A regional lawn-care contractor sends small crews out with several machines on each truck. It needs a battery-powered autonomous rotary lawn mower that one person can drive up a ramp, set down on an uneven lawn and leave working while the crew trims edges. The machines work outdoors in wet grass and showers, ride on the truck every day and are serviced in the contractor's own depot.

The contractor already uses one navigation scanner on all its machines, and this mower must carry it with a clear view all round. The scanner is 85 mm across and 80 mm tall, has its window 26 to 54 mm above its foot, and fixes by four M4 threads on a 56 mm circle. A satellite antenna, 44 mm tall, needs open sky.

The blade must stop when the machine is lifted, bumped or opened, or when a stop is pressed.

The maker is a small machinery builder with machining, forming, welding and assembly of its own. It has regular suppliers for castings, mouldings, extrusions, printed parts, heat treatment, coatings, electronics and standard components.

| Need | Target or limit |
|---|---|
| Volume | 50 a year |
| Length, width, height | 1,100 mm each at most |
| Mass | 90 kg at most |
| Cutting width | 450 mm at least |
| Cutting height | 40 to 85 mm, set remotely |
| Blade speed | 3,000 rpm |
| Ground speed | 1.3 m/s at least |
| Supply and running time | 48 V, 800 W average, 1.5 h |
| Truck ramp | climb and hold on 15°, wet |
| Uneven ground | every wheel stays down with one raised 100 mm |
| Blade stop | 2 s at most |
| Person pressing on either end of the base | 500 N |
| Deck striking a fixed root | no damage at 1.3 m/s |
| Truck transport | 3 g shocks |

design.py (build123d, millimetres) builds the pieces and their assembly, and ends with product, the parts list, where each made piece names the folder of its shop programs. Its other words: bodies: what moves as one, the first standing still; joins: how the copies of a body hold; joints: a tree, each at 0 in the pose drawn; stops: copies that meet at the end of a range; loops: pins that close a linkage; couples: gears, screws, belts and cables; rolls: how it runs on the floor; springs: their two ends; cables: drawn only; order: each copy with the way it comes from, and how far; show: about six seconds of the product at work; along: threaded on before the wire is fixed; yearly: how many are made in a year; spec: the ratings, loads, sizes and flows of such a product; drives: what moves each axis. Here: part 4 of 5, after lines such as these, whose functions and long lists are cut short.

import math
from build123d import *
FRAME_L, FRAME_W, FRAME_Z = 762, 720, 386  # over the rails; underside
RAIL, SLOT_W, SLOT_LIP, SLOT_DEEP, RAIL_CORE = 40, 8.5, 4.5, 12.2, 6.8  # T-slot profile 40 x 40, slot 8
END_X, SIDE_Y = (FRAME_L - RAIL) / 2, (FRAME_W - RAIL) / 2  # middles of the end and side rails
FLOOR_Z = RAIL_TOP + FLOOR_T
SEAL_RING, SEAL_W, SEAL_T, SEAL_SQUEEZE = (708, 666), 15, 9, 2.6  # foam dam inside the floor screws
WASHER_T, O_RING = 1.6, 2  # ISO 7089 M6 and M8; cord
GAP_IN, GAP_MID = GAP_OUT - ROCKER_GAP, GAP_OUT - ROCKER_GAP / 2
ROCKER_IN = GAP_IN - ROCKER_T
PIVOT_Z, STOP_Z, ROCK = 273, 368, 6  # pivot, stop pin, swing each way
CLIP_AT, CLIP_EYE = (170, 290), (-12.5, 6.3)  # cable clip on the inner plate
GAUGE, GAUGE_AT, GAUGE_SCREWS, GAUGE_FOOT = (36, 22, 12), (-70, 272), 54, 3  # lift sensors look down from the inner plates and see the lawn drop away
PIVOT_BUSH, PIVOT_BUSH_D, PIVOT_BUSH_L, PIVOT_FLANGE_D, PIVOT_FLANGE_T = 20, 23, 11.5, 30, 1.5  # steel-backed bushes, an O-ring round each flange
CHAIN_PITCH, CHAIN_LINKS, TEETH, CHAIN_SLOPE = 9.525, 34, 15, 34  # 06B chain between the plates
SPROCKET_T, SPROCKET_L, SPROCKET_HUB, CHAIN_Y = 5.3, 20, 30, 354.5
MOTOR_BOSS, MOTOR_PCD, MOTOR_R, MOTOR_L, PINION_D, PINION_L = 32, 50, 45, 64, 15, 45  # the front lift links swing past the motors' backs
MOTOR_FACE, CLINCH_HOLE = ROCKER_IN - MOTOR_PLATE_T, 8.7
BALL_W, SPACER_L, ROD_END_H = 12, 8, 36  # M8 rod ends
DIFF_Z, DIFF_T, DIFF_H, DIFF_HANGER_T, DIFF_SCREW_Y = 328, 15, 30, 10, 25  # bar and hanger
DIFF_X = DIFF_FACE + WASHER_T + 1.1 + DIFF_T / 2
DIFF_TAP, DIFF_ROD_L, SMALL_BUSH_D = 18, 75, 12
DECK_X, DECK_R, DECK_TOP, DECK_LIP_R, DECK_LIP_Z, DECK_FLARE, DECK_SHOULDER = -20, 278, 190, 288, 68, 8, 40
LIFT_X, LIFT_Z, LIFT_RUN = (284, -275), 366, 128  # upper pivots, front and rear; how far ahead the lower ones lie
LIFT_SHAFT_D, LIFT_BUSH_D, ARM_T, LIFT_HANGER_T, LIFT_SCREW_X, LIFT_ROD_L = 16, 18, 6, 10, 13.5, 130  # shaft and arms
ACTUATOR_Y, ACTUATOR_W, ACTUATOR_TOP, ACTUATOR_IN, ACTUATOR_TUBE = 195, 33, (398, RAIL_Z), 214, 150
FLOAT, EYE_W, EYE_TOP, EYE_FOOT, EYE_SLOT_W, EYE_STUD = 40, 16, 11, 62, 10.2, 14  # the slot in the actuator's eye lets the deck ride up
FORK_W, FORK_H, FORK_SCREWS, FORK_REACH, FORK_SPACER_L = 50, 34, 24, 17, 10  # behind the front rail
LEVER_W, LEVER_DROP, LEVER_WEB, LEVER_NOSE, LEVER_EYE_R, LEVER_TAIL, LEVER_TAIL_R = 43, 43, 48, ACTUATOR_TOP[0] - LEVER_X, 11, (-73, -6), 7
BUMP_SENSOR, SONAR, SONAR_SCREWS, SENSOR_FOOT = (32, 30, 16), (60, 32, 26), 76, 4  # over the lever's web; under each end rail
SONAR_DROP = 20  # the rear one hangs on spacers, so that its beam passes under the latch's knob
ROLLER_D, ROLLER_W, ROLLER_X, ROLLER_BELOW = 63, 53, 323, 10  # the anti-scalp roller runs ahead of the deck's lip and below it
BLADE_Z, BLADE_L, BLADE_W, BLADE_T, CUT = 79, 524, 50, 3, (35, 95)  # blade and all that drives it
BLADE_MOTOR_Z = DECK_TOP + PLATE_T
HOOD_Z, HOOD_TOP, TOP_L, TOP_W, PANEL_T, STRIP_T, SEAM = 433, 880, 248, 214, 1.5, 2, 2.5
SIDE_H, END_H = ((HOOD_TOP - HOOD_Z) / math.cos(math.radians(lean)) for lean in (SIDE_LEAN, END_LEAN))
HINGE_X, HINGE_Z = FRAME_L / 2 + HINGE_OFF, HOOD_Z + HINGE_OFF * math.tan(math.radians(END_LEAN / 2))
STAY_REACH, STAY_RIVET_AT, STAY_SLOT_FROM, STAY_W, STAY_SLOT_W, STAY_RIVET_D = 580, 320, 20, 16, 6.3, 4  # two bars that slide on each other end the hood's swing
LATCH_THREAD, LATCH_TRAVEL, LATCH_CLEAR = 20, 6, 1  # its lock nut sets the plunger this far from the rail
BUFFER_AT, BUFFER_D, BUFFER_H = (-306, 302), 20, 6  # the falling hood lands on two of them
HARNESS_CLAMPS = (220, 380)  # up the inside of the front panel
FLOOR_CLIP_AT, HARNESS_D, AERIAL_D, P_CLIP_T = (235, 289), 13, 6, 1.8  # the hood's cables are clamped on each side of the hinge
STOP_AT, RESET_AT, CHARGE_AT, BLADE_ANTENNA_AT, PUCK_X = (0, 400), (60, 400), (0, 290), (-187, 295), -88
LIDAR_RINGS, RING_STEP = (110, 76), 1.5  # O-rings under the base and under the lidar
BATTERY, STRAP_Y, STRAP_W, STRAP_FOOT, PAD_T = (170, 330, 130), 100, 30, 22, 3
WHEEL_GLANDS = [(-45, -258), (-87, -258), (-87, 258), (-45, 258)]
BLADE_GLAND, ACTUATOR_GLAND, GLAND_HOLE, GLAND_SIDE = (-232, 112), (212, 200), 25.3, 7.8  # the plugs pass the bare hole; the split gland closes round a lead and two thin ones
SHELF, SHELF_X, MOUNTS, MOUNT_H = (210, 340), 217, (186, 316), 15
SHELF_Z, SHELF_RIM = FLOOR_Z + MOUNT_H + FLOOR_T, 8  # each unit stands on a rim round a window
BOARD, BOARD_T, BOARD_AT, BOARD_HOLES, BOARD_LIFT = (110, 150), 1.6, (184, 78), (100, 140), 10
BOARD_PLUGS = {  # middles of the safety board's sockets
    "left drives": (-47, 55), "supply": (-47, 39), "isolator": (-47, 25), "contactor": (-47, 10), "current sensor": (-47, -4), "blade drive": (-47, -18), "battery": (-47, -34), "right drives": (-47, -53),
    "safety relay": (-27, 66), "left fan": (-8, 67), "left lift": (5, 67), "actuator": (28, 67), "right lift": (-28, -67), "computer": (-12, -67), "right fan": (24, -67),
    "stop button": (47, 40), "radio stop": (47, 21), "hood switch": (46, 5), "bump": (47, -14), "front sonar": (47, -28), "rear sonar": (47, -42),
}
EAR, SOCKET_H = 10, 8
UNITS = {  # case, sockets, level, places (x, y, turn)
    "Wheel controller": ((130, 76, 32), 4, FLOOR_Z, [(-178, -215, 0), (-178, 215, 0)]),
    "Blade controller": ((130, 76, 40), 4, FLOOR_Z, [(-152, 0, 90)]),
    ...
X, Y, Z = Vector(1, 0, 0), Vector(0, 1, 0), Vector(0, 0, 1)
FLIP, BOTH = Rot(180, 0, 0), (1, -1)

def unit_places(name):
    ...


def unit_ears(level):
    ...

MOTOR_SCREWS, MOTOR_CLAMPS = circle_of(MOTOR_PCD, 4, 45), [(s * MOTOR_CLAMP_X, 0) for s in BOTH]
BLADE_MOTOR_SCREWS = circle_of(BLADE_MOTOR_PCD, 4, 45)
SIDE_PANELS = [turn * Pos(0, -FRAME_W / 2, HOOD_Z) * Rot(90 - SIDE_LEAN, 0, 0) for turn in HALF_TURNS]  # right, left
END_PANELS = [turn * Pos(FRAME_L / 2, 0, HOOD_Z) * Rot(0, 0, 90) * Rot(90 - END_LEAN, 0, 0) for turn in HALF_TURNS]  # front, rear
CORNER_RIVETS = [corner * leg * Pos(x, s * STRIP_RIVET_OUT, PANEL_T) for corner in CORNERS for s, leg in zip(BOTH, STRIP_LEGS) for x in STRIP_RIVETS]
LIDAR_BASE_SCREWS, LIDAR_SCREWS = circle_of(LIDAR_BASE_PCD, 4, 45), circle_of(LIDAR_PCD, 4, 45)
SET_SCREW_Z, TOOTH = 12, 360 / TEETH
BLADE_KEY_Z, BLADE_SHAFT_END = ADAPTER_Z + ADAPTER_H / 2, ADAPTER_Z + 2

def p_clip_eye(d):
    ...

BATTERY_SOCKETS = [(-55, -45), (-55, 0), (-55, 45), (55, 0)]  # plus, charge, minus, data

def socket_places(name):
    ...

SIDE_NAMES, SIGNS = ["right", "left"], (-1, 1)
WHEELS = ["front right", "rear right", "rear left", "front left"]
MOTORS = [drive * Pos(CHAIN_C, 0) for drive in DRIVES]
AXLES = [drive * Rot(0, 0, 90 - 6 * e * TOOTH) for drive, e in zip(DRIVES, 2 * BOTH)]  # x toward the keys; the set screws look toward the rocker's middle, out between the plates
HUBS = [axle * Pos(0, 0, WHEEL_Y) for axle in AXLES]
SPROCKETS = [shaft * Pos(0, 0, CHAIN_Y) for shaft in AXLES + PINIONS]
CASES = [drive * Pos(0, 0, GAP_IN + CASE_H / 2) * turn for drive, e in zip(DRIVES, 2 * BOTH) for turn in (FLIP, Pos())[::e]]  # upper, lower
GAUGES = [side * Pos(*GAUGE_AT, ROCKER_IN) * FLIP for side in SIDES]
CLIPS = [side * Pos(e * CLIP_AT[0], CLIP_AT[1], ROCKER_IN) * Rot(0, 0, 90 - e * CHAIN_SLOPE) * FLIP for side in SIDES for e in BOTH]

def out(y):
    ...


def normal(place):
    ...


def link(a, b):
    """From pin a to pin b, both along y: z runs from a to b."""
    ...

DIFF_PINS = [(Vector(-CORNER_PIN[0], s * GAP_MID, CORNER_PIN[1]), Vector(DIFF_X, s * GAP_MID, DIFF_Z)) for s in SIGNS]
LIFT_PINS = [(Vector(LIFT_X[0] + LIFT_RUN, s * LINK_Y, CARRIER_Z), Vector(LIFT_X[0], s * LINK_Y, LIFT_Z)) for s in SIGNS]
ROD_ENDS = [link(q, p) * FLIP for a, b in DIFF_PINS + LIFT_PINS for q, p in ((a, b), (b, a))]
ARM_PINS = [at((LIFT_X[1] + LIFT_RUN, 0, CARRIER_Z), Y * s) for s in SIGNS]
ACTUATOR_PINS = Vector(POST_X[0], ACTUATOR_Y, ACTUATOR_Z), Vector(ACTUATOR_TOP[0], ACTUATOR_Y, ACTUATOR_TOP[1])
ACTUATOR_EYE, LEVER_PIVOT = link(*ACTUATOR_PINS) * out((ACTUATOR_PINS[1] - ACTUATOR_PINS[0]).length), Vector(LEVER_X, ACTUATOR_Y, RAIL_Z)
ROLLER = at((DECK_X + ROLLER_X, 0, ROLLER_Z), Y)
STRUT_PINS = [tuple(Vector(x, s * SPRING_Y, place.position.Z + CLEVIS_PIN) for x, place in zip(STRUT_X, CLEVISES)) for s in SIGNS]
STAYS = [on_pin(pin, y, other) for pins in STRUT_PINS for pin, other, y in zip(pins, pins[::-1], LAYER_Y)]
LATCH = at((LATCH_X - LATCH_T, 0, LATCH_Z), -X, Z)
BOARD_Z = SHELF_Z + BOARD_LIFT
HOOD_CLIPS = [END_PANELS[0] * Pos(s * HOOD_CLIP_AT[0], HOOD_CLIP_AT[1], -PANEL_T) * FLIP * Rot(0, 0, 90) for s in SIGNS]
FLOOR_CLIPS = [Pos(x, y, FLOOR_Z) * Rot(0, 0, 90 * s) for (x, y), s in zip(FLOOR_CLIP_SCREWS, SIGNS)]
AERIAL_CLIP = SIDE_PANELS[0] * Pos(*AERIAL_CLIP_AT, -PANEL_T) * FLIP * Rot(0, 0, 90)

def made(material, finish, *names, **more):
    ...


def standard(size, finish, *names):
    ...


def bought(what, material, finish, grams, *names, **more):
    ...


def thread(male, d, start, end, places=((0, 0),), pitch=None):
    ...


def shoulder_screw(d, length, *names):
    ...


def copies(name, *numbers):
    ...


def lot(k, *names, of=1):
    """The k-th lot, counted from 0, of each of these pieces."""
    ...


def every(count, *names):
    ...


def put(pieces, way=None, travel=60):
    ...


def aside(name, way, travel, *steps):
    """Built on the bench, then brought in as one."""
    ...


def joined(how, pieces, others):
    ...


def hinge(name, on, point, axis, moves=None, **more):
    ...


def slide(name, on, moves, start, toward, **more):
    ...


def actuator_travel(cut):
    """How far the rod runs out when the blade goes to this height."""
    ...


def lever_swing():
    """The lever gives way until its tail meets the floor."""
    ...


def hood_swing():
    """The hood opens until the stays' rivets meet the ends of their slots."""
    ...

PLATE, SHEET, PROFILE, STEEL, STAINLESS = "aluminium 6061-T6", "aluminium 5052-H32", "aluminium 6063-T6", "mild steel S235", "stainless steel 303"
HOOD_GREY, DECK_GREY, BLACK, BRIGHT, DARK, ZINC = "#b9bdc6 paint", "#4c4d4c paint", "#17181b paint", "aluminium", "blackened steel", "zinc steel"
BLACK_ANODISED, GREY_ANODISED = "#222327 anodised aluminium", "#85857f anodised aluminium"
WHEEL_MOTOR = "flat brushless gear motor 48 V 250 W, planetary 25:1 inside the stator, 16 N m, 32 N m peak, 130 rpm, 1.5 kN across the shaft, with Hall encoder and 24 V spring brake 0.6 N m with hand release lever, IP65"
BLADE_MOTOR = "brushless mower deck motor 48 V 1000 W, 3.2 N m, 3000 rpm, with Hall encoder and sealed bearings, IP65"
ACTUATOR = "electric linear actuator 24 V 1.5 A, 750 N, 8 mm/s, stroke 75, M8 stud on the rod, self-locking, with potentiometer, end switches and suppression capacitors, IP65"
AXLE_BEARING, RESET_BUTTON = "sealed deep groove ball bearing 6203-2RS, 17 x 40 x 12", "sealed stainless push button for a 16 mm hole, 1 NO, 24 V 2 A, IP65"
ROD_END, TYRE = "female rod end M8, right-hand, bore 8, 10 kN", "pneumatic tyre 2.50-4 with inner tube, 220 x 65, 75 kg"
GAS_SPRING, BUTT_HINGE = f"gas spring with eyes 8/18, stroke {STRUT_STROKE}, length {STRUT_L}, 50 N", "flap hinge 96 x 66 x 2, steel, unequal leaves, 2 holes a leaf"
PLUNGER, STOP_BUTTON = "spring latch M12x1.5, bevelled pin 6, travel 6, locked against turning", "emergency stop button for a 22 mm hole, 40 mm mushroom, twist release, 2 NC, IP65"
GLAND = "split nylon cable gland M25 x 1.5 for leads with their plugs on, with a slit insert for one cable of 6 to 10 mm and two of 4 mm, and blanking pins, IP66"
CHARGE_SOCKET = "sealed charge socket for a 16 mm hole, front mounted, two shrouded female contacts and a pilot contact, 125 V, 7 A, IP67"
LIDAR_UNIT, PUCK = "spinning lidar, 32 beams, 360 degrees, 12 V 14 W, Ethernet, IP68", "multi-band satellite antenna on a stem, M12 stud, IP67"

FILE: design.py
PIECES = {
    **made(PROFILE, BLACK_ANODISED, "Side rail", "Middle rail", "End rail"),
    **made(SHEET, BLACK_ANODISED, "Floor"),
    **made(SHEET, BRIGHT, "Shelf", "Battery strap", "Battery stop", "Stay bar"),
    **made(SHEET, BLACK_ANODISED, "Hood frame"),
    **made(PROFILE, BRIGHT, "Strut clevis"),
    **made("PA12", "black plastic", "Chain case"),
    **made("spring steel", ZINC, "Overload spring"),
    **made(STEEL, BLACK, "Link hanger", "Actuator fork", "Overload lever", "Latch plate", "Lift shaft", "Lift arm", "Carrier rail", "Carrier post", "Crush sleeve", "Link sleeve"),
    **made(PLATE, GREY_ANODISED, "Inner plate", "Outer plate"),
    **made(PLATE, BRIGHT, "Pivot block", "Standoff", "Bearing spacer", "Differential bar", "Differential hanger", "Lidar base"),
    **made(PLATE, BRIGHT, "Hub cap", inside=BLACK),
    **made(PLATE, BLACK_ANODISED, "Bearing housing", "Axle block", "Motor plate", "Pinion cap", "Wheel hub", "Lift hanger"),
    **made(STAINLESS, "stainless steel", "Pivot pin", "Link spacer", "Axle", "Float eye"),
    **made(SHEET, BRIGHT, "Rim half", inside=BLACK),
    **made(SHEET, DECK_GREY, "Deck bowl", "Deck nose", "Deck tail", "Deck doubler", "Roller bracket"),
    **made("steel C45", BLACK, "Blade"),
    **made("steel C45", ZINC, "Blade adapter", "Blade washer"),
    **made(SHEET, HOOD_GREY, "Right panel", "Left panel", "Front panel", "Rear panel"),
    **made(SHEET, BLACK, "Corner strip"),
    **made(SHEET, "white paint", "Hood cap"),
    **made("FR4", "green", "Safety board"),
    # fasteners
    **standard("ISO7380 M3x6", ZINC, "Board screw"),
    **standard("ISO7380 M4x8", ZINC, "Power unit screw, thread lock", "Shelf screw, thread lock", "Shelf unit screw, thread lock", "Strap screw, thread lock", "Battery stop screw, thread lock"),
    **standard("ISO7380 M4x12", ZINC, "Lidar screw, thread lock", "Magnet screw"),
    **standard("ISO7380 M4x16", DARK, "Pinion cap screw, thread lock"),
    **standard("ISO7380 M5x8", ZINC, "Clip screw, thread lock", "Lift sensor screw, thread lock"),
    **standard("ISO7380 M5x16", ZINC, "Link hanger screw", "Lower clevis screw", "Upper clevis screw", "Harness clip screw"),
    **standard("ISO7380 M5x20", ZINC, "Lidar base screw"),
    **standard("ISO7380 M6x12", DARK, "Lower hinge screw, thread lock"),
    **standard("ISO7380 M6x14", DARK, "Floor screw, thread lock", "Actuator fork screw, thread lock", "Sensor screw, thread lock"),
    **standard("ISO7380 M6x16", DARK, "Latch screw", "Axle block screw, thread lock", "Motor plate screw, thread lock"),
    **standard("ISO7380 M6x20", ZINC, "Lift hanger screw, thread lock", "Differential hanger screw, thread lock"),
    **standard("ISO7380 M6x22", ZINC, "Block screw, thread lock"),
    **standard("ISO7380 M6x25", DARK, "Housing screw, thread lock"),
    **standard("ISO7380 M6x35", DARK, "Rear sensor screw, thread lock"),
    **standard("ISO7380 M6x40", ZINC, "Post screw"),
    **standard("ISO7380 M8x16", ZINC, "Lift shaft screw, thread lock", "Spring seat screw"),
    **standard("ISO7380 M8x35", ZINC, "Upper link screw, thread lock"),
    **standard("ISO7380 M8x50", DARK, "Rocker link screw", "Frame screw, thread lock"),
    **standard("ISO7380 M8x55", ZINC, "Carrier link screw"),
    **standard("TAPPING 3.5x13", ZINC, "Chain case screw"),
    **standard("ISO7380 M8x70", ZINC, "Middle screw, thread lock"),
    **standard("ISO10642 M5x12", ZINC, "Motor screw, thread lock"),
    **standard("ISO4762 M4x40", ZINC, "Fan screw"),
    **standard("ISO4762 M6x20", ZINC, "Rim bolt"),
    **standard("ISO4026 M5x8", DARK, "Set screw, thread lock"),
    **standard("ISO4017 M10x30", ZINC, "Blade bolt, thread lock"),
    **standard("ISO10511 M4", ZINC, "Magnet nut"),
    **standard("ISO7040 M5", ZINC, "Link hanger nut", "Lower clevis nut", "Upper clevis nut", "Lidar base nut", "Harness clip nut"),
    **standard("ISO7040 M6", ZINC, "Rim nut", "Clevis pin nut", "Post nut", "Latch nut"),
    **standard("ISO7040 M8", ZINC, "Link nut", "Carrier link nut", "Arm pin nut", "Actuator nut", "Spring seat nut", "Roller nut"),
    **standard("CLINCH M6", ZINC, "Clinch nut"),
    **standard("ISO4035 M8", ZINC, "Jam nut"),
    **standard("ISO4035 M12x1.5", ZINC, "Latch lock nut"),
    **standard("ISO7089 M6", ZINC, "Clevis pin washer", "Motor plate washer"),
    **standard("ISO7089 M8", ZINC, "Arm pin washer", "Actuator washer", "Roller washer"),
    **bought("hardened washer ISO 7089 M8, 300 HV", "steel C45", ZINC, 1.8, "Differential washer"),
    **standard("NYLON M5", "white plastic", "Sealing washer"),
    **bought("slotted spring pin ISO 8752 8 x 12, heavy duty", "spring steel", DARK, 2.7, "Blade pin"),
    **standard(f"ROD M8x{DIFF_ROD_L}", DARK, "Differential link rod"),
    **standard(f"ROD M8x{LIFT_ROD_L}", DARK, "Lift link rod"),
    **bought("large washer ISO 7093 M8, 24 x 2, steel", ZINC, ZINC, 6.2, "Lift shaft washer"),
    **bought("hex flange bolt M8 x 16, class 8.8, serrated, zinc flake, DIN 6921", ZINC, DARK, 15.9, "Inner plate bolt", "Outer plate bolt", "Hub bolt, thread lock", "Blade motor bolt", threads=thread(True, 8, -2.5, -16)),
    **bought("hex flange bolt M10 x 16, class 8.8, serrated, zinc flake, DIN 6921", ZINC, DARK, 26, "Pivot bolt", threads=thread(True, 10, -3, -16)),
    **shoulder_screw(8, 30, "Clevis pin"),
    **bought("nylon spacer 8.2 x 14, 7 long", "pa6", "white plastic", 0.8, "Wide stay spacer"),
    **bought("nylon spacer 8.2 x 14, 3 long", "pa6", "white plastic", 0.3, "Thin stay spacer"),
    **bought(f"aluminium round spacer M10 x {FORK_SPACER_L}, plain, outside 16", "aluminium", BLACK_ANODISED, 3.2, "Actuator spacer"),
    **bought(f"aluminium round spacer M6 x {SONAR_DROP}, plain, outside 14", "aluminium", BLACK_ANODISED, 6.6, "Sensor spacer"),
    **bought("shoulder rivet, shoulder 6 x 3.5, shank 4, steel", "mild steel", ZINC, 2.2, "Stay rivet", set=True),
    **shoulder_screw(10, 16, "Differential pin"),
    **shoulder_screw(10, 35, "Arm pin"),
    **shoulder_screw(10, LEVER_W + 2, "Float pin"),
    **shoulder_screw(10, FORK_W, "Lever pin"),
    **shoulder_screw(10, 60, "Actuator pin", "Roller pin"),
    **bought("T-slot nut for profile, slot 8, M6, drop-in with ball, steel", "mild steel", ZINC, 13.8, "T-slot nut", threads=thread(False, 6, 1.2, -6.4)),
    **bought("closed-end blind rivet 4.8 x 8, dome, aluminium, grip 2.5 to 4", "aluminium AlMg3.5", "#3a3b40 paint", 1, "Corner rivet", "Clip rivet", set=True),
    **bought("closed-end blind rivet 4.8 x 10, dome, aluminium, grip 4 to 6", "aluminium AlMg3.5", "#3a3b40 paint", 1.1, "Hood frame rivet", "Cap rivet", set=True),
    **bought("closed-end blind rivet 4.8 x 12, dome, aluminium, grip 6 to 8", "aluminium AlMg3.5", "#3a3b40 paint", 1.2, "Hinge rivet", set=True),
    **bought("shaft circlip DIN 471 17 x 1, groove 16.2 x 1.1", "spring steel", DARK, 0.8, "Circlip", flexible=True),
    **bought("parallel key DIN6885 A 5 x 5 x 16, steel C45", "steel C45", "steel", 2.9, "Sprocket key"),
    **bought("parallel key DIN6885 A 5 x 5 x 25, steel C45", "steel C45", "steel", 4.7, "Hub key"),
    **bought("parallel key DIN6885 A 6 x 6 x 32, steel C45", "steel C45", "steel", 8.7, "Blade key"),
    # bearings and drive parts
    **bought(AXLE_BEARING, "bearing steel", "steel", 22, "Axle bearing inner ring"),
    **bought(AXLE_BEARING, "bearing steel", "steel", 43, "Axle bearing outer ring"),
    **bought("flanged composite bush 20 x 23 x 11.5, flange 30", "mild steel strip with sintered bronze and PTFE lining", "tin-plated steel", 12, "Pivot bush"),
    **standard(f"ORING {PIVOT_FLANGE_D}x{O_RING}", "black rubber", "Pivot seal"),
    **bought(f"anti-scalp deck roller {ROLLER_D} x {ROLLER_W}, bore 10.3, nylon", "pa6", "black plastic", 90, "Roller"),
    **bought("flanged plain bush 16 x 18 x 12, flange 24, plastic", "acetal (POM)", "grey plastic", 1.2, "Lift bush"),
    **bought("flanged plain bush 10 x 12 x 7, flange 18, plastic", "acetal (POM)", "grey plastic", 0.5, "Arm bush"),
    **bought("flanged plain bush 10 x 12 x 15, flange 18, plastic", "acetal (POM)", "grey plastic", 0.9, "Differential bush"),
    **bought("rotary shaft seal 22 x 35 x 7, type A, nbr", "rubber NBR", "black rubber", 9, "Shaft seal"),
    **bought(ROD_END, ZINC, ZINC, 32.7, "Rod end", threads=thread(False, 8, -ROD_END_H, 16 - ROD_END_H)),
    **bought(ROD_END, "bearing steel", "chrome", 10.3, "Rod end ball"),
    **bought(f"sprocket 06B-1, {TEETH} teeth, bore 15, keyway 5, hub 30 x 20", "steel C45", "steel", 120, "Sprocket",
             threads=[{"male": False, "d": 5, "pitch": 0.8, "from": [0, SPROCKET_HUB / 2, SET_SCREW_Z], "to": [0, PINION_D / 2, SET_SCREW_Z]}]),
    **bought(f"roller chain 06B-1, simplex, {CHAIN_LINKS} pitches, with connecting link", "steel", "steel", 133, "Chain"),
    **bought(TYRE, "rubber", "black rubber", 520, "Tyre"),
    **bought(TYRE, "butyl rubber", "black rubber", 130, "Inner tube", flexible=True),
    **bought(WHEEL_MOTOR, "aluminium and steel", BLACK, 1850, "Wheel motor", threads=thread(False, 5, 0, -10, MOTOR_SCREWS)),
    **bought(WHEEL_MOTOR, "steel", "steel", 100, "Wheel motor shaft"),
    **bought(BLADE_MOTOR, "aluminium and steel", BLACK, 3000, "Blade motor", threads=thread(False, 8, 0, 12, BLADE_MOTOR_SCREWS)),
    **bought(BLADE_MOTOR, "steel", "steel", 500, "Blade motor shaft", threads=thread(False, 10, BLADE_SHAFT_END - BLADE_MOTOR_Z, BLADE_SHAFT_END - BLADE_MOTOR_Z + 25)),
    **bought(ACTUATOR, "aluminium and zinc", BLACK, 560, "Height actuator"),
    **bought(ACTUATOR, "stainless steel", BLACK, 140, "Height actuator rod", threads=thread(True, 8, 0, EYE_STUD)),
    # fittings
    **bought(f"self-adhesive soft EPDM foam tape {SEAL_W} x {SEAL_T}, 4 kPa at a third", "foam", "black foam", 36, "Hood seal"),
    **bought("polyurethane seam sealant, from the cartridge", "polyurethane rubber", "black rubber", 4, "Seam sealant"),
    **bought("polyurethane seam sealant, from the cartridge, spread 1 mm thick", "polyurethane rubber", "black rubber", 24, "Cap sealant"),
    **standard(f"ORING {LIDAR_RINGS[0]}x{O_RING}", "black rubber", "Lidar base seal"),
    **standard(f"ORING {LIDAR_RINGS[1]}x{O_RING}", "black rubber", "Lidar seal"),
    **standard(f"FOOT {BUFFER_D}x{BUFFER_H}", "black rubber", "Hood buffer"),
    **bought(f"self-adhesive EPDM foam tape {STRAP_W} x {PAD_T}, cut to 150", "foam", "black foam", 2, "Battery pad"),
    **bought("end plug for square tube 25 x 25 x 2, UV stable", "LDPE", "black plastic", 3.7, "Tube plug"),
    **bought(GAS_SPRING, STEEL, BLACK, 182, "Gas spring tube"),
    **bought(GAS_SPRING, "steel C35", "chrome", 134, "Gas spring rod"),
    **bought(BUTT_HINGE, ZINC, HOOD_GREY, 72, "Hinge fixed leaf"),
    **bought(BUTT_HINGE, ZINC, HOOD_GREY, 45, "Hinge moving leaf"),
    **bought(PLUNGER, ZINC, ZINC, 16, "Latch plunger body", threads=thread(True, 12, -1, -LATCH_THREAD, pitch=1.5)),
    **bought(PLUNGER, "steel pin, blackened, with a pa6 knob", "black plastic", 16, "Latch plunger"),
    **bought(GLAND, "pa6", "black plastic", 20, "Cable gland", threads=thread(True, 25, 0, -11, pitch=1.5)),
    **bought("split cable gland locknut M25 x 1.5, nylon", "pa6", "black plastic", 3, "Gland nut", threads=thread(False, 25, 0, 6, pitch=1.5)),
    **bought("rubber grommet for a 22 mm hole in 2 mm sheet, bore 16, EPDM", "rubber EPDM", "black rubber", 2, "Grommet"),
    **bought("self-adhesive flat cable clamp 60 x 20, nylon", "pa6", "black plastic", 4, "Harness clamp"),
    **bought("rubber sealing cap on a cord, for a 16 mm socket", "rubber EPDM", "black rubber", 2, "Charge socket cap"),
    **bought("nylon loop clamp for 8 mm cable, 12 wide, M5, UV stable", "pa6", "black plastic", 1.6, "Cable clip"),
    **bought(f"cushioned steel loop clamp for a bundle of {HARNESS_D} mm, 12 wide, M5", ZINC, ZINC, 7.5, "Harness clip"),
    **bought(f"cushioned steel loop clamp for a bundle of {AERIAL_D} mm, 12 wide, M5", ZINC, ZINC, 5, "Aerial clip"),
    **bought("rubber buffer mount 15 x 15 M4, stud 6 mm and tapped hole", "steel and rubber", "black rubber", 7.2, "Rubber mount", threads=thread(True, 4, 0, -6) + thread(False, 4, MOUNT_H, MOUNT_H - 6)),
    **bought("circuit board post M3 x 10, male-female, brass", "brass", "brass", 2.2, "Board post", threads=thread(True, 3, 0, -6) + thread(False, 3, BOARD_LIFT, BOARD_LIFT - 6)),
    # electrics
    **bought("lithium battery pack 48 V 35 Ah, 60 A, 100 A for 10 s, with protection board, thermistors, CAN, a fused charge port that is dead until the charger bridges its pilot, and a contact that opens then", "cells in a plastic case", "#26344d plastic", 10300, "Battery"),
    **bought("dual brushless motor controller 48 V, 60 V at most, 2 x 15 A, Hall inputs, CAN, and a wired 24 V enable input: when that is low or open both power stages are off", "aluminium case", BLACK, 380, "Wheel controller"),
    **bought("four-quadrant brushless motor controller 48 V 50 A, Hall inputs, CAN, logic and gate drive fed from a separate 24 V input or from its DC link, brake chopper 40 A at 57 V, "
             "and a wired run input: when that is low or open it brakes at 40 A to standstill, with or without the 48 V feed", "aluminium case", BLACK, 460, "Blade controller"),
    **bought("aluminium-housed wirewound brake resistor 1.5 ohm, 100 W, 2.5 kJ in 1 s", "aluminium case", BRIGHT, 120, "Brake resistor"),
    **bought("DC-DC converter 48 V to 24 V, 6 A", "aluminium case", BRIGHT, 220, "Converter 24 V"),
    **bought("DC-DC converter 48 V to 12 V, 10 A", "aluminium case", BRIGHT, 220, "Converter 12 V"),
    **bought("covered fuse holder with 60 A 58 V bolt-down fuse", "pa6", "black plastic", 70, "Main fuse"),
    **bought("battery main switch 48 V 100 A, surface mounted", "pa6", "red plastic", 160, "Main switch"),
    **bought("Hall current sensor 100 A, 24 V, CAN", "pa6", "black plastic", 50, "Current sensor"),
    **bought("sealed contactor 48 V 100 A, coil 24 V 4 W, with mirror contact and precharge resistor", "pa6", "black plastic", 220, "Contactor"),
    **bought("sealed contactor 48 V 100 A, coil 24 V 4 W, with mirror contact", "pa6", "black plastic", 210, "Isolating contactor"),
    **bought("safety relay 24 V 2 W, two channels with cross-fault detection, monitored reset and feedback loop, force-guided contacts 6 A", "pa6", "yellow plastic", 150, "Safety relay"),
    **bought("fuse block 12 V, three ways of 5 A, with minus rail and cover", "pa6", "grey plastic", 70, "Fuse block 12 V"),
    **bought("coded magnetic safety switch 24 V, two contacts, made within 12 mm of its magnet, IP67", "pa6", "red plastic", 25, "Hood switch"),
    **bought("coded magnet for a safety switch", "pa6", "red plastic", 20, "Hood magnet"),
    **bought("time-of-flight distance sensor 24 V, laser class 1, 1 m, output high while the ground lies in its taught window, IP67", "stainless steel", "stainless steel", 60, "Lift sensor"),
    **bought("flat inductive proximity switch 24 V, 7 mm, output high while metal is near, IP67", "pbt", "black plastic", 35, "Bump sensor"),
    **bought("ultrasonic obstacle sensor 24 V, 2.5 m, 110 x 60 degrees, output high while its zone is clear, IP67", "pbt", "black plastic", 70, "Near sensor"),
    **bought("fused distribution block 58 V, two plus rails and a minus rail, 5 ways", "pa6", "grey plastic", 190, "Distribution block"),
    **bought("fanless navigation computer 12 V 25 W, Ethernet, USB, CAN", "aluminium case", BLACK, 700, "Navigation computer"),
    **bought("cellular router 12 V 4 W, with socket for an outside antenna", "aluminium case", "grey paint", 110, "Cellular router"),
    **bought("RTK satellite receiver with inertial unit, USB 5 V 1.5 W, with socket for an outside antenna", "aluminium case", "grey paint", 90, "Satellite receiver"),
    **bought("radio emergency stop receiver 24 V 1 W, two relay contacts, with socket for an outside antenna", "pa6", "yellow plastic", 90, "Radio stop receiver"),
    **bought("axial fan 80 x 80 x 25, 24 V 2 W, 64 m3/h", "pbt", "black plastic", 74, "Fan"),
    **bought("finger guard for an 80 mm fan, steel, nickel plated", "mild steel", "nickel", 15, "Fan guard"),
    **bought("pleated fan filter 80 x 80 x 9", "pp", "grey plastic", 18, "Fan filter"),
    **bought(STOP_BUTTON, "pa6", "black plastic", 14, "Emergency stop button", threads=thread(True, 22, 0, -13, pitch=1.5)),
    **bought(STOP_BUTTON, "pa6", "red plastic", 14, "Emergency stop head"),
    **bought(STOP_BUTTON, "pa6", "grey plastic", 4, "Emergency stop nut", threads=thread(False, 22, 0, 6, pitch=1.5)),
    **bought(STOP_BUTTON, "pa6", "grey plastic", 28, "Emergency stop contacts"),
    **bought(RESET_BUTTON, "stainless steel 304", "stainless steel", 16, "Reset button", threads=thread(True, 16, 0, -15, pitch=1)),
    **bought(RESET_BUTTON, "brass, nickel plated", "nickel", 2.4, "Reset button nut", threads=thread(False, 16, 0, 3, pitch=1)),
    **bought(CHARGE_SOCKET, "pa6", "black plastic", 8, "Charge socket", threads=thread(True, 16, 0, -12, pitch=1)),
    **bought(CHARGE_SOCKET, "brass, nickel plated", "nickel", 1.4, "Charge socket nut", threads=thread(False, 16, 0, 3, pitch=1)),
    **bought("low-profile antenna for cellular and 900 MHz, M12 stud, IP67", "asa", "#26272b plastic", 70, "Cellular antenna", threads=thread(True, 12, 0, -10, pitch=1)),
    **bought(PUCK, "aluminium", BLACK, 35, "Satellite antenna stem", threads=thread(True, 12, 0, -10, pitch=1)),
    **bought(PUCK, "asa", "white plastic", 25, "Satellite antenna dome"),
    **bought("panel nut M12 x 1, 16 across flats, brass, nickel plated", "brass, nickel plated", "nickel", 2.8, "Antenna nut", threads=thread(False, 12, 0, 3, pitch=1)),
    **bought(LIDAR_UNIT, "aluminium", "#d5d7da paint", 260, "Lidar body", threads=thread(False, 4, 0, 9, LIDAR_SCREWS)),
    **bought(LIDAR_UNIT, "pc", "#1b1d24 plastic", 110, "Lidar window"),
    **bought(LIDAR_UNIT, "aluminium", "#d5d7da paint", 130, "Lidar cap"),
}

BODIES = {
    "chassis": [],
    **{f"{side} rocker": [
        *lot(k, "Pivot pin", "Inner plate", "Outer plate", "Rocker link screw", "Link nut", "Lift sensor"), *lot(k, "Standoff", "Inner plate bolt", "Outer plate bolt", of=6),
        *lot(k, "Pivot bolt", "Cable clip", "Clip screw, thread lock", "Lift sensor screw, thread lock", "Wheel motor", "Motor plate", "Chain", "Pinion cap", "Axle block", "Bearing housing", "Bearing spacer", "Shaft seal", of=2),
        *lot(k, "Chain case", "Clinch nut", "Motor plate washer", "Motor plate screw, thread lock", "Axle bearing outer ring", of=4),
        *lot(k, "Motor screw, thread lock", "Pinion cap screw, thread lock", "Housing screw, thread lock", "Axle block screw, thread lock", "Chain case screw", of=8), *lot(2 * k, "Rod end ball", "Link spacer"), *lot(8 + k, "Link spacer"),
    ] for k, side in enumerate(SIDE_NAMES)},
    **{f"{wheel} wheel": [
        *lot(k, "Axle", "Sprocket", "Sprocket key", "Set screw, thread lock", "Circlip", "Hub key", "Wheel hub", "Tyre", "Inner tube", "Hub cap", "Hub bolt, thread lock"),
        *lot(k, "Axle bearing inner ring", "Rim half", of=2), *lot(k, "Rim bolt", "Rim nut", of=4),
    ] for k, wheel in enumerate(WHEELS)},
    **{f"{wheel} motor": [*lot(k, "Wheel motor shaft"), *lot(4 + k, "Sprocket", "Sprocket key", "Set screw, thread lock")] for k, wheel in enumerate(WHEELS)},
    "differential": ["Differential bar-1", "Differential bush-1", *copies("Rod end ball", 2, 4), *copies("Link spacer", 2, 4), *every(2, "Upper link screw, thread lock")],
    **{f"{side} differential link": [*lot(k, "Differential link rod"), *lot(k, "Rod end", "Jam nut", of=2)] for k, side in enumerate(SIDE_NAMES)},
    "lift arms": ["Lift shaft-1", *every(2, "Lift shaft washer", "Lift shaft screw, thread lock", "Lift arm", "Arm bush")],
    **{f"{side} lift link": [*lot(k, "Lift link rod"), *lot(2 + k, "Rod end", "Jam nut", of=2)] for k, side in enumerate(SIDE_NAMES)},
    "deck": [
        *every(1, "Deck bowl", "Deck nose", "Deck tail", "Deck doubler", "Blade motor", "Actuator pin", "Actuator washer", "Actuator nut", "Roller bracket", "Roller pin", "Roller washer", "Roller nut"),
        *every(2, "Carrier rail", "Arm pin", "Arm pin washer", "Arm pin nut", "Carrier link screw", "Carrier link nut", "Link sleeve"), *every(4, "Carrier post", "Tube plug", "Blade motor bolt"), *every(8, "Post screw", "Post nut", "Crush sleeve"),
        *copies("Rod end ball", 5, 7), *copies("Link spacer", 5, 7),
    ],
    "actuator": ["Height actuator-1"],
    "actuator rod": ["Height actuator rod-1", "Float eye-1"],
    "float pin": ["Float pin-1", "Actuator washer-3", "Actuator nut-3", *every(2, "Actuator spacer")],
    "overload lever": ["Overload lever-1", "Spring seat screw-2", "Spring seat nut-2"],
    "roller": ["Roller-1"],
    "blade": [*every(1, "Blade motor shaft", "Blade key", "Blade adapter", "Blade", "Blade washer", "Blade bolt, thread lock"), *every(2, "Blade pin")],
    "hood": [
        *every(1, "Right panel", "Left panel", "Front panel", "Rear panel", "Hood frame", "Hood cap", "Grommet", "Latch plate", "Latch lock nut", "Latch plunger body", "Emergency stop button", "Emergency stop head", "Emergency stop nut",
               "Emergency stop contacts", "Charge socket", "Charge socket nut", "Charge socket cap", "Cellular antenna", "Satellite antenna stem", "Satellite antenna dome", "Lidar base", "Lidar body", "Lidar window", "Lidar cap"),
        *every(1, "Cap sealant", "Hood magnet", "Aerial clip", "Reset button", "Reset button nut", "Lidar base seal", "Lidar seal"), *every(3, "Clip rivet"),
        *every(2, "Hinge moving leaf", "Harness clamp", "Harness clip", "Hood buffer", "Magnet screw", "Magnet nut", "Latch screw", "Latch nut", "Antenna nut"), *every(16, "Corner rivet"), *every(14, "Hood frame rivet"),
        *every(4, "Corner strip", "Seam sealant", "Sealing washer", "Cap rivet", "Hinge rivet", "Upper clevis screw", "Upper clevis nut", "Lidar screw, thread lock", "Lidar base screw", "Lidar base nut"),
        *[copy for name in ("Strut clevis", "Clevis pin", "Wide stay spacer", "Thin stay spacer", "Clevis pin washer", "Clevis pin nut") for copy in copies(name, 2, 4)],
    ],
    "latch": ["Latch plunger-1"],
    **{f"{side} {half} stay": lot(2 * k + n, "Stay bar", "Stay rivet") for k, side in enumerate(SIDE_NAMES) for n, half in enumerate(("lower", "upper"))},

    **{f"{side} gas spring": lot(k, "Gas spring tube") for k, side in enumerate(SIDE_NAMES)},
    **{f"{side} gas spring rod": lot(k, "Gas spring rod") for k, side in enumerate(SIDE_NAMES)},
}

HOOD_OPEN, LEVER_GIVES = hood_swing(), lever_swing()
HANGING = {"deck float.slide": 0, "overload lever": 0}  # the deck's weight keeps the pin at the top of its slot, the spring keeps the lever on the rail
# A joint in a loop has no range of its own: it follows the rocker, the actuator or the hood.
JOINTS = [
    hinge("right rocker", "chassis", (0, -GAP_MID, PIVOT_Z), Y, range=[-ROCK, ROCK], holds_by="load"),  # the ground sets it
    hinge("left rocker", "chassis", (0, GAP_MID, PIVOT_Z), Y),
    hinge("differential", "chassis", (DIFF_X, 0, DIFF_Z), X),
    *[{**hinge(f"{side} differential link", f"{side} rocker", low, (high - low).normalized()), "type": "ball"} for side, (low, high) in zip(SIDE_NAMES, DIFF_PINS)],
    *[hinge(f"{wheel} wheel", f"{wheel.split()[1]} rocker", place.position, Y) for wheel, place in zip(WHEELS, HUBS)],
    *[hinge(f"{wheel} motor", f"{wheel.split()[1]} rocker", (place * out(CHAIN_Y)).position, Y) for wheel, place in zip(WHEELS, MOTORS)],
    hinge("lift arms", "chassis", (LIFT_X[1], 0, LIFT_Z), Y),
    hinge("deck", "lift arms", ARM_PINS[0].position, Y),
    *[hinge(f"{side} lift link", "chassis", high, Y) for side, (_, high) in zip(SIDE_NAMES, LIFT_PINS)],  # their rod ends are ball joints, which the arms keep in one plane
    hinge("actuator", "deck", ACTUATOR_PINS[0], Y),
    slide("cut height", "actuator", "actuator rod", *ACTUATOR_PINS, range=[actuator_travel(CUT[1]), actuator_travel(CUT[0])], after=HANGING),
    slide("deck float", "actuator rod", "float pin", *ACTUATOR_PINS[::-1], type="turn-slide", about=Y, range=[0, FLOAT], after={"cut height": actuator_travel(CUT[0]), "overload lever": 0}, holds_by="load"),  # the ground lifts the deck by its roller
    hinge("overload lever", "chassis", LEVER_PIVOT, Y, range=[0, LEVER_GIVES], after={"deck float.slide": 0, "cut height": 0}),
    hinge("roller", "deck", ROLLER.position, Y),
    hinge("blade", "deck", (DECK_X, 0, BLADE_Z), -Z),
    hinge("hood", "chassis", (HINGE_X, 0, HINGE_Z), Y, range=[0, HOOD_OPEN], after={"latch": LATCH_TRAVEL}),
    slide("latch", "hood", "latch", LATCH.position, LATCH.position - X, range=[0, LATCH_TRAVEL]),
    *[hinge(f"{side} gas spring", "hood", high, Y) for side, (_, high) in zip(SIDE_NAMES, STRUT_PINS)],
    *[slide(f"{side} gas spring rod", f"{side} gas spring", f"{side} gas spring rod", high, low) for side, (low, high) in zip(SIDE_NAMES, STRUT_PINS)],
    *[hinge(f"{side} lower stay", "chassis", STAYS[2 * k].position, Y) for k, side in enumerate(SIDE_NAMES)],
    *[hinge(f"{side} upper stay", "hood", STAYS[2 * k + 1].position, Y) for k, side in enumerate(SIDE_NAMES)],
]

LOOPS = [
    *[{"between": [f"{side} differential link", "differential"], "at": high, "axis": Y, "type": "ball"} for side, (_, high) in zip(SIDE_NAMES, DIFF_PINS)],
    *[{"between": [f"{side} lift link", "deck"], "at": low, "axis": Y} for side, (low, _) in zip(SIDE_NAMES, LIFT_PINS)],
    {"between": ["float pin", "overload lever"], "at": ACTUATOR_PINS[1], "axis": Y},
    *[{"between": [f"{side} gas spring rod", "chassis"], "at": low, "axis": Y} for side, (low, _) in zip(SIDE_NAMES, STRUT_PINS)],
    *[{"between": [f"{side} {slotted} stay", f"{side} {riveted} stay"], "at": (stay * Pos(STAY_RIVET_AT, 0)).position, "axis": Y, "type": "slot", "along": Plane(stay).x_dir}
      for k, side in enumerate(SIDE_NAMES) for stay, slotted, riveted in ((STAYS[2 * k], "upper", "lower"), (STAYS[2 * k + 1], "lower", "upper"))],
]

JOINS = [
    *joined("weld", every(4, "Carrier post"), copies("Carrier rail", 1, 1, 2, 2)),
    *joined("weld", every(2, "Lift arm"), ["Lift shaft-1"]),
    *joined("weld", [*every(8, "Crush sleeve"), *every(2, "Link sleeve")], [*copies("Carrier post", 1, 1, 2, 2, 3, 3, 4, 4), *every(2, "Carrier rail")]),
    *joined("weld", ["Deck nose-1", "Deck tail-1", "Roller bracket-1"], ["Deck bowl-1"]),
    ["Roller bracket-1", "Deck tail-1", "weld"],
    *joined("press", every(8, "Clinch nut"), [f"Inner plate-{k // 4 + 1}" for k in range(8)]),
    *joined("press", every(4, "Pivot bush"), copies("Pivot block", 1, 1, 2, 2)),
    *joined("press", every(2, "Lift bush", "Arm bush"), every(2, "Lift hanger", "Lift arm")),
    *joined("press", ["Differential bush-1"], ["Differential bar-1"]),
    *joined("press", every(4, "Shaft seal"), every(4, "Bearing housing")),
    *joined("press", every(8, "Axle bearing outer ring", "Axle bearing inner ring"), [f"{name}-{k // 2 + 1}" for name in ("Bearing housing", "Axle") for k in range(8)]),
    *joined("press", every(4, "Tyre"), copies("Rim half", 1, 3, 5, 7)),  # air pressure holds the beads against both rim halves
    *joined("press", every(4, "Tube plug"), copies("Carrier rail", 1, 1, 2, 2)),
    *joined("press", every(2, "Blade pin"), ["Blade adapter-1"]),
    ["Charge socket cap-1", "Charge socket-1", "press"],
    ["Hood seal-1", "Floor-1", "glue"],
    *joined("glue", every(4, "Seam sealant"), every(4, "Corner strip")),
    ["Cap sealant-1", "Hood cap-1", "glue"],
    *joined("glue", every(2, "Hood buffer"), ["Hood frame-1"]),
    *joined("glue", every(2, "Harness clamp"), ["Front panel-1"]),
    *joined("stake", every(4, "Stay rivet"), every(4, "Stay bar")),
    *joined("glue", every(2, "Battery pad"), every(2, "Battery strap")),
]


def key_step(k):
    return put(lot(k, "Sprocket key"), Plane(SPROCKETS[k]).x_dir, 30)


def set_screw_step(k):
    return put(lot(k, "Set screw, thread lock"), Plane(SPROCKETS[k]).y_dir, 160 if k < len(AXLES) else 30)


def link_steps(k, rod):
    """A rod with its jam nuts and rod ends."""
    ends = [(n, normal(ROD_ENDS[n])) for n in (2 * k, 2 * k + 1)]
    return [put([rod]), *[step for n, way in ends for step in (put(lot(n, "Jam nut"), way, 30), put(lot(n, "Rod end", "Rod end ball"), way, 30))]]


def pin_steps(pin, washer, nut, way):
    return [put([pin], way, 90), put([washer], -way, 30), put([nut], -way, 30)]


def frame_steps():
    nuts = lambda *numbers: copies("T-slot nut", *numbers)
    return [
        put(["Middle rail-1"]),
        *aside("right rail", -Y, 60, put(["Side rail-1"]), put(nuts(1, 2, 3, 11, 12, 15, 16), X, FRAME_L)),
        *aside("left rail", Y, 60, put(["Side rail-2"]), put(nuts(4, 5, 6, 13, 14, 17, 18), X, FRAME_L)),
        *aside("front rail", X, 60, put(["End rail-1"]), put(nuts(7, 8, *range(21, 29), 31), Y, FRAME_L)),
        *aside("rear rail", -X, 60, put(["End rail-2"]), put(nuts(9, 10, 19, 20, 29, 30), Y, FRAME_L)),
        *[put(lot(k, "Frame screw, thread lock", of=2), X * s, 80) for k, s in enumerate(BOTH)],
        put(["Floor-1"], Z), put(every(10, "Floor screw, thread lock"), Z), put(["Hood seal-1"], Z), put(every(6, "Cable gland"), -Z), put(every(6, "Gland nut"), Z),
        put(["Actuator fork-1"], -Z), put(every(2, "Actuator fork screw, thread lock"), -X), put(every(2, "Link hanger"), -Z, 100), put(every(4, "Link hanger screw"), Z), put(every(4, "Link hanger nut"), -Z, 100),
        put(every(2, "Sensor spacer"), -Z), put([*every(2, "Near sensor"), "Bump sensor-1"], -Z), put([*every(3, "Sensor screw, thread lock"), *every(2, "Rear sensor screw, thread lock")], -Z),
        put(copies("Harness clip", 3, 4), Z), put([*every(2, "Harness clip screw"), "Spring seat screw-1"], Z), put([*every(2, "Harness clip nut"), "Spring seat nut-1"], -Z),
        *aside("differential", -Z, 150, put(["Differential bar-1"]), put(["Differential bush-1"], -X), put(["Differential pin-1"], X), put(["Differential washer-1"], -X), put(["Differential hanger-1"], -X)),
        put(every(2, "Differential hanger screw, thread lock"), X),
    ]


def deck_steps():
    sides = [(k, side, Y * s) for k, (side, s) in enumerate(zip(SIDE_NAMES, SIGNS))]
    return [
        *aside("lift arms", -Z, 100, put(["Lift shaft-1"]), *[step for k, _, way in sides for step in (put(lot(k, "Lift arm"), way, 160), put(lot(k, "Arm bush"), -way))]),
        *[step for k, side, way in sides for step in (
            *aside(f"{side} lift hanger", way, 60, put(lot(k, "Lift hanger")), put(lot(k, "Lift bush"), way)),
            put(lot(k, "Lift hanger screw, thread lock", of=2), way), put(lot(k, "Lift shaft washer"), way), put(lot(k, "Lift shaft screw, thread lock"), way))],
        *aside("deck", -Z, 250, put(["Deck bowl-1"]), put(["Deck nose-1"], -X, 200), put(["Deck tail-1"], X, 200), put(["Roller bracket-1"], X, 80),
               *[step for k, side, way in sides for step in (
                   *aside(f"{side} carrier", Z, 200, put(lot(k, "Carrier rail")), put(lot(k, "Carrier post", of=2), -Z), put([*lot(k, "Crush sleeve", of=4), *lot(k, "Link sleeve")], way),
                          put(lot(2 * k, "Tube plug"), -X), put(lot(2 * k + 1, "Tube plug"), X)),
                   put(lot(k, "Post screw", of=4), way), put(lot(k, "Post nut", of=4), -way))],
               put(["Roller-1"], -Z), *pin_steps("Roller pin-1", "Roller washer-1", "Roller nut-1", Y),
               put(["Deck doubler-1"], Z), put(["Blade motor-1", "Blade motor shaft-1"], Z, 150), put(every(4, "Blade motor bolt"), -Z, 150)),
        *[step for k, side, way in sides for step in (
            put(lot(k, "Arm pin"), way), put(lot(k, "Arm pin washer"), -way), put(lot(k, "Arm pin nut"), -way),
            put(lot(2 + k, "Link spacer", of=2), way), *aside(f"{side} lift link", way, 150, *link_steps(2 + k, f"Lift link rod-{k + 1}")),
            put(lot(k, "Carrier link screw"), -way, 70), put([*lot(k, "Carrier link nut"), *lot(2 + k, "Upper link screw, thread lock")], way), {"put": lot(2 + k, "Link nut"), "path": [-way * 20, -Z * 80]})],
        put(["Overload spring-1"], -Z, 100), *aside("overload lever", -Z, 80, put(["Overload lever-1"]), put(["Spring seat screw-2"], -Z), put(["Spring seat nut-2"], Z)),
        put(["Lever pin-1"], -Y, 90), *[{"put": lot(1, name), "path": [Y * 13, -Z * 120]} for name in ("Actuator washer", "Actuator nut")],
        {"group": "actuator", "steps": [put(["Height actuator-1", "Height actuator rod-1"]), put(["Float eye-1"], normal(ACTUATOR_EYE))]}, {"put": ["@actuator"], "path": [X * 25, -Y * 40, X * 150]},
        *pin_steps("Actuator pin-1", "Actuator washer-1", "Actuator nut-1", Y),
    ]


def rocker_steps(k):
    side, way, ends = SIDE_NAMES[k], Y * SIGNS[k], (2 * k, 2 * k + 1)

    def motor_steps(n):
        """The chain is closed on the bench and goes in with both its sprockets; the axle enters its sprocket later."""
        return [
            *aside(f"{WHEELS[n]} motor", -way, 80, put(lot(n, "Wheel motor", "Wheel motor shaft")), put(lot(n, "Motor plate"), way), put(lot(n, "Motor screw, thread lock", of=4), way), key_step(4 + n)),
            put(lot(n, "Motor plate washer", of=2), -way), put(lot(n, "Motor plate screw, thread lock", of=2), -way),
            *aside(f"{WHEELS[n]} chain", way, 60, put([*lot(n, "Sprocket"), *lot(4 + n, "Sprocket")]), {"put": lot(n, "Chain"), "in_place": "wound"}),
            set_screw_step(4 + n), put(lot(2 * n, "Chain case"), way),
        ]

    def axle_steps(n):
        """The axle is pressed into the outboard bearing while a tube can still back its inner ring through the open bore.
        The inboard bearing follows under a flat punch on both rings, with the axle's shoulder and the housing on a stepped anvil.
        The chain is tensioned, by sliding the motor, before the lower half of the case goes in."""
        inboard, outboard = (lot(2 * n + b, "Axle bearing inner ring", "Axle bearing outer ring") for b in range(2))
        return [
            *aside(f"{WHEELS[n]} axle", way, 60, put(lot(n, "Bearing housing")), put(outboard, -way), put(lot(n, "Shaft seal"), way), put(lot(n, "Axle"), way, 100),
                   put(lot(n, "Bearing spacer"), -way), put(inboard, -way), put(lot(n, "Circlip"), -way), key_step(n)),
            put(lot(n, "Housing screw, thread lock", of=4), way), set_screw_step(n), put(lot(2 * n + 1, "Chain case"), Plane(CASES[2 * n + 1]).y_dir),
            put(lot(n, "Pinion cap"), way), put(lot(n, "Pinion cap screw, thread lock", of=4), way),
        ]

    return [
        *aside(f"{side} rocker", way, 200, put(lot(k, "Inner plate")), put(lot(k, "Clinch nut", of=4), way), put([*lot(k, "Standoff", of=6), *lot(k, "Pivot pin"), *lot(k, "Axle block", of=2)], way),
               put([*lot(k, "Inner plate bolt", of=6), *lot(2 * k, "Pivot bolt"), *lot(k, "Axle block screw, thread lock", of=8)], -way),
               put([*lot(k, "Cable clip", of=2), *lot(k, "Lift sensor")], -way), put(lot(k, "Clip screw, thread lock", "Lift sensor screw, thread lock", of=2), -way), *[step for n in ends for step in motor_steps(n)],
               *aside(f"{side} pivot block", way, 60, put(lot(k, "Pivot block")), *[put(lot(n, name), way * s) for name in ("Pivot bush", "Pivot seal") for n, s in zip(ends, BOTH)]),
               put(lot(k, "Outer plate"), way), put([*lot(k, "Outer plate bolt", of=6), *lot(2 * k + 1, "Pivot bolt")], way), *[step for n in ends for step in axle_steps(n)],
               put(lot(k, "Chain case screw", of=8), -way)),
        put(lot(k, "Block screw, thread lock", of=2), way), put(lot(k, "Middle screw, thread lock"), way, 90),
        *aside(f"{side} differential link", -X, 120, *link_steps(k, f"Differential link rod-{k + 1}")), put([*lot(k, "Link spacer", of=2), *lot(8 + k, "Link spacer")], -X, 120),
        put(lot(k, "Rocker link screw", "Upper link screw, thread lock"), way, 70), put(lot(k, "Link nut"), -way, 20),
        *[step for n in ends for step in (
            put(lot(n, "Hub key"), Plane(AXLES[n]).x_dir),
            *aside(f"{WHEELS[n]} wheel", way, 100, put(lot(n, "Wheel hub")), put(lot(2 * n, "Rim half"), -way), put(lot(n, "Tyre", "Inner tube"), -way, 100), put(lot(2 * n + 1, "Rim half"), -way),
                   put(lot(n, "Rim bolt", of=4), way), put(lot(n, "Rim nut", of=4), -way)),
            put(lot(n, "Hub cap"), way), put(lot(n, "Hub bolt, thread lock"), way))],
    ]


def electric_steps():
    on = lambda level: [copy for name, (_, _, z, places) in UNITS.items() if z == level for copy in every(len(places), name)]
    return [
        put(on(FLOOR_Z), Z, 100), put(every(len(unit_ears(FLOOR_Z)), "Power unit screw, thread lock"), Z, 100),
        put(every(2, "Fan filter"), Z), put(every(2, "Fan"), Z), put(every(2, "Fan guard"), Z), put(every(8, "Fan screw"), Z), put(every(4, "Rubber mount"), Z),
        put(every(2, "Battery stop"), Z), put(every(4, "Battery stop screw, thread lock"), Z), put(["Battery-1"], Z, 150),
        *[step for k, side in enumerate(SIDE_NAMES[::-1]) for step in aside(f"{side} battery strap", Z, 160, put(lot(k, "Battery strap")), put(lot(k, "Battery pad"), -Z, 150))],
        put(every(4, "Strap screw, thread lock"), Z, 160),
        *aside("shelf", Z, 160, put(["Shelf-1"]), put(on(SHELF_Z), Z), put(every(len(unit_ears(SHELF_Z)), "Shelf unit screw, thread lock"), Z), put(every(4, "Board post"), Z), put(["Safety board-1"], Z), put(every(4, "Board screw"), Z)),
        put(every(4, "Shelf screw, thread lock"), Z, 160),
    ]


def hood_steps():
    (right, left), (front, rear) = map(normal, SIDE_PANELS), map(normal, END_PANELS)
    rivets = lambda way: [f"Corner rivet-{n + 1}" for n, place in enumerate(CORNER_RIVETS) if normal(place).dot(way) > 0.99]

    def strut(k):
        outward, low, high = Y * SIGNS[k], 2 * k, 2 * k + 1
        stay = aside(f"{SIDE_NAMES[k]} stay", Z, 60, put(lot(low, "Stay bar")), put(lot(high, "Stay bar"), -outward), put(lot(low, "Stay rivet"), -outward), put(lot(high, "Stay rivet"), outward))
        pins = [put(lot(n, name), way * s) for n, way in ((low, outward), (high, -outward)) for name, s in (("Clevis pin", 1), ("Clevis pin washer", -1), ("Clevis pin nut", -1))]
        return aside(f"{SIDE_NAMES[k]} strut", Z, 60, put(lot(k, "Strut clevis", of=2)), *stay, put(lot(k, "Thin stay spacer", of=2), Z), put(lot(k, "Wide stay spacer", of=2), Z),
                     put(lot(k, "Gas spring tube", "Gas spring rod"), Z), *pins, put(lot(k, "Lower clevis screw", of=2), Z))

    def side(k, name, way, *more):
        panel = aside(f"{SIDE_NAMES[k]} side", Y * SIGNS[k], 200, put([name]), put(lot(k, "Corner strip", of=2), -way), put(rivets(way), way), *more)
        return [*panel, put(lot(k, "Hood frame rivet", of=5), way)]

    return [
        *aside("hood", Z, 200, put(["Hood frame-1"]), put(every(2, "Hood buffer"), -Z), put(["Hood magnet-1"], Z), put(every(2, "Magnet screw"), -Z), put(every(2, "Magnet nut"), Z),
               *strut(0), *strut(1), put(every(4, "Upper clevis screw"), -Z), put(every(4, "Upper clevis nut"), Z),
               *side(0, "Right panel-1", right, put(["Aerial clip-1"], -right), put(["Clip rivet-3"], right)), *side(1, "Left panel-1", left),
               *aside("front panel", front, 60, put(["Front panel-1"]), put(every(2, "Harness clamp", "Harness clip"), -front), put(every(2, "Clip rivet"), front)), put(rivets(front), front),
               *[put(lot(k, "Hinge fixed leaf", "Hinge moving leaf"), front) for k in range(2)], put(every(4, "Hinge rivet"), front),
               *aside("rear panel", rear, 80, put(["Rear panel-1"]), put(["Emergency stop button-1", "Emergency stop head-1"], rear), put(["Emergency stop nut-1"], -rear), put(["Emergency stop contacts-1"], -rear),
                      put(["Reset button-1", "Charge socket-1"], rear), put(["Reset button nut-1", "Charge socket nut-1"], -rear), put(["Charge socket cap-1"], rear)),
               put([*rivets(rear), *copies("Hood frame rivet", 11, 12, 13, 14)], rear),
               put(["Cellular antenna-1"], right), put(["Antenna nut-1"], -right, 20), put(["Latch plate-1"], rear), put(every(2, "Latch screw"), rear), {"put": every(2, "Latch nut"), "path": [-rear * 9, X * 100, -Z * 100]},
               {"put": every(4, "Seam sealant"), "in_place": "poured"}, {"put": ["Cap sealant-1"], "in_place": "poured"},
               *aside("cap", Z, 60, put(["Hood cap-1"]), put(["Grommet-1"], Z),
                      *aside("lidar", Z, 60, put(["Lidar base-1"]), put(["Lidar seal-1"], Z), put(["Lidar body-1", "Lidar window-1", "Lidar cap-1"], Z), put(every(4, "Lidar screw, thread lock"), -Z), put(["Lidar base seal-1"], -Z)),
                      put(every(4, "Sealing washer"), Z, 130), put(every(4, "Lidar base screw"), Z, 130), put(every(4, "Lidar base nut"), -Z), put(["Satellite antenna stem-1", "Satellite antenna dome-1"], Z), put(["Antenna nut-2"], -Z)),
               put(every(4, "Cap rivet"), Z)),
        put(every(4, "Lower hinge screw, thread lock"), X), put(every(4, "Lower clevis nut"), -Z),
        *aside("latch", -X, 60, put(["Latch plunger body-1", "Latch plunger-1"]), put(["Latch lock nut-1"], X)),
    ]


def float_steps():
    """The pin's head lies in front of a hinge screw, so it follows the hood."""
    return [put(every(2, "Actuator spacer"), X), *pin_steps("Float pin-1", "Actuator washer-3", "Actuator nut-3", -Y)]


def blade_steps():
    return [put(["Blade key-1"], X, 30), *aside("blade adapter", -Z, 100, put(["Blade adapter-1"]), put(every(2, "Blade pin"), -Z)), put(["Blade-1"], -Z), put(["Blade washer-1"], -Z), put(["Blade bolt, thread lock-1"], -Z)]


def cable(d, colour, *route):
    """route: corners, rounded to 3.5 d, and the name of the body that the next ones lie on. Between two bodies it hangs free."""
    corners, body = [], "chassis"
    for item in route:
        body = item if isinstance(item, str) else body
        corners += [] if isinstance(item, str) else [(body, Vector(item))]
    ways = [(b - a).normalized() for (_, a), (_, b) in zip(corners, corners[1:])]
    through = [[*corners[0], ways[0]]]
    for (before, _), (body, point), (after, _), way_in, way_out in zip(corners, corners[1:], corners[2:], ways, ways[1:]):
        run = 3.5 * d * math.tan(math.radians(way_in.get_angle(way_out) / 2))
        through += [[body, point - way_in * run, way_in]] * (before == body) + [[body, point + way_out * run, way_out]] * (after == body)
    return {"d": d, "finish": colour + " rubber", "through": [*through, [*corners[-1], ways[-1]]]}


def point(place, x=0, y=0, z=0):
    return (place * Pos(x, y, z)).position


def socket(name, k, copy=0):
    return point(unit_places(name)[copy] * out(SOCKET_H), *socket_places(name)[k])


def terminal(k):
    return Vector(*BATTERY_SOCKETS[k], FLOOR_Z + BATTERY[2] + SOCKET_H)


def board_plug(name):
    return Vector(*BOARD_AT, BOARD_Z + BOARD_T) + Vector(BOARD_PLUGS[name])


def above(place, z):
    return Vector(place[0], place[1], z) if isinstance(place, tuple) else Vector(place.X, place.Y, z)


def lead(d, colour, a, b, rise=0):
    """From one upright socket to another."""
    top = max(a.Z, b.Z) + 3.6 * d + rise
    return cable(d, colour, a, above(a, top), above(b, top), b)


def past_battery(d, front, rear, layer, side=1, *beyond):
    """Round the battery's end, so that it lifts out freely."""
    x, y, z = BATTERY[0] / 2 + 16, side * (BATTERY[1] / 2 + 12), FLOOR_Z + 96 + 6 * layer
    return cable(d, "grey", front, above(front, z), (x, y, z), *[(-x, y, z)] * (rear.X < -x), above(rear, z), rear, *beyond)


def beside(gland, side, z):
    """Under one of a gland's two small holes."""
    return Vector(gland[0], gland[1] + side * GLAND_SIDE, z)


def front_sensor_cable(plug, side, z, *beyond):
    start, hole = board_plug(plug), beside(ACTUATOR_GLAND, side, z)
    return cable(4, "grey", start, above(start, BOARD_Z + 58 + 4 * side), above(hole, BOARD_Z + 58 + 4 * side), hole, *beyond)


def lift_sensor_cable(k):
    hole = beside(WHEEL_GLANDS[1 + 2 * k], SIGNS[k], 345)
    return past_battery(4, board_plug(f"{SIDE_NAMES[k]} lift"), hole, 6, SIGNS[k], f"{SIDE_NAMES[k]} rocker", point(GAUGES[k], z=GAUGE[2] + 24), point(GAUGES[k], z=GAUGE[2]))


def wheel_cable(k):
    side, front = WHEELS[k].split()[1], WHEELS[k].startswith("front")
    e, gland, motor, eye = BOTH[k % 2], WHEEL_GLANDS[k], MOTORS[k] * out(MOTOR_FACE - 50), CLIPS[k] * Pos(CLIP_EYE[0], 0, CLIP_EYE[1])
    end = socket("Wheel controller", 3 if front else 2, k // 2)
    top = FLOOR_Z + (76 if front else 86)
    near_pivot = [(30, math.copysign(ROCKER_IN - 24, gland[1]), PIVOT_Z + 20)] if front else []
    return cable(8, "black", f"{side} rocker", point(motor, MOTOR_R), point(motor, MOTOR_R + 22), point(eye, 0, 28 * e), point(eye, 0, -26 * e), *near_pivot,
                 "chassis", above(gland, PIVOT_Z + 15), above(gland, top), above(end, top), end)


def hood_cable(d, start, way, lane, seat, end, rise=0, *via):
    """Along the cap and down the front panel to a clip, along the hinge line in a slack loop that twists, and through a clip on the floor. seat: its place in the bundle."""
    k, panel, depth = lane > 0, END_PANELS[0] * Pos(lane, 0), -PANEL_T - 4.5
    eye = Pos(p_clip_eye(HARNESS_D) + Vector(seat[0], 0, seat[1]))
    high, low, outward = (HOOD_CLIPS[k] * eye).position, (FLOOR_CLIPS[k] * eye).position, Y * SIGNS[k]
    top = max(end.Z + 4 * d, BOARD_Z + 85) + rise
    return cable(d, "black", "hood", start, start + way * 7 * d, *via, point(panel, 0, END_H - 50, depth - 14), point(panel, 0, END_H - 100, depth), point(panel, 0, HARNESS_CLAMPS[0] - 25, depth), high + Y * (lane - high.Y), high + outward * 50,
                 "chassis", low + X * 75, low - X * 32, above(low - X * 32 - outward * (top - BOARD_Z) / 3, top), above(end, top), end)


def aerial_cable(x, lane, seat, end):
    eye = AERIAL_CLIP * Pos(p_clip_eye(AERIAL_D) + X * x * 0.75)
    return hood_cable(3, point(ANTENNA_STUD, 0, -x), -normal(ANTENNA_STUD), lane, seat, end, 0, eye.position - X * 30, eye.position + X * 30)


ACTUATOR_PLACE, ANTENNA_STUD, CHARGE = link(*ACTUATOR_PINS), SIDE_PANELS[0] * Pos(*BLADE_ANTENNA_AT, -10), END_PANELS[1] * Pos(CHARGE_AT)
SONAR_LEAD, SLOT_LEAD = Vector(END_X - 11, SONAR[0] / 2, FRAME_Z - 8), Vector(END_X, ACTUATOR_Y - BUMP_SENSOR[0] / 2, FRAME_Z + SLOT_LIP / 2)
REAR_SONAR_LEAD = SONAR_LEAD - X * 2 * SONAR_LEAD.X - Z * SONAR_DROP
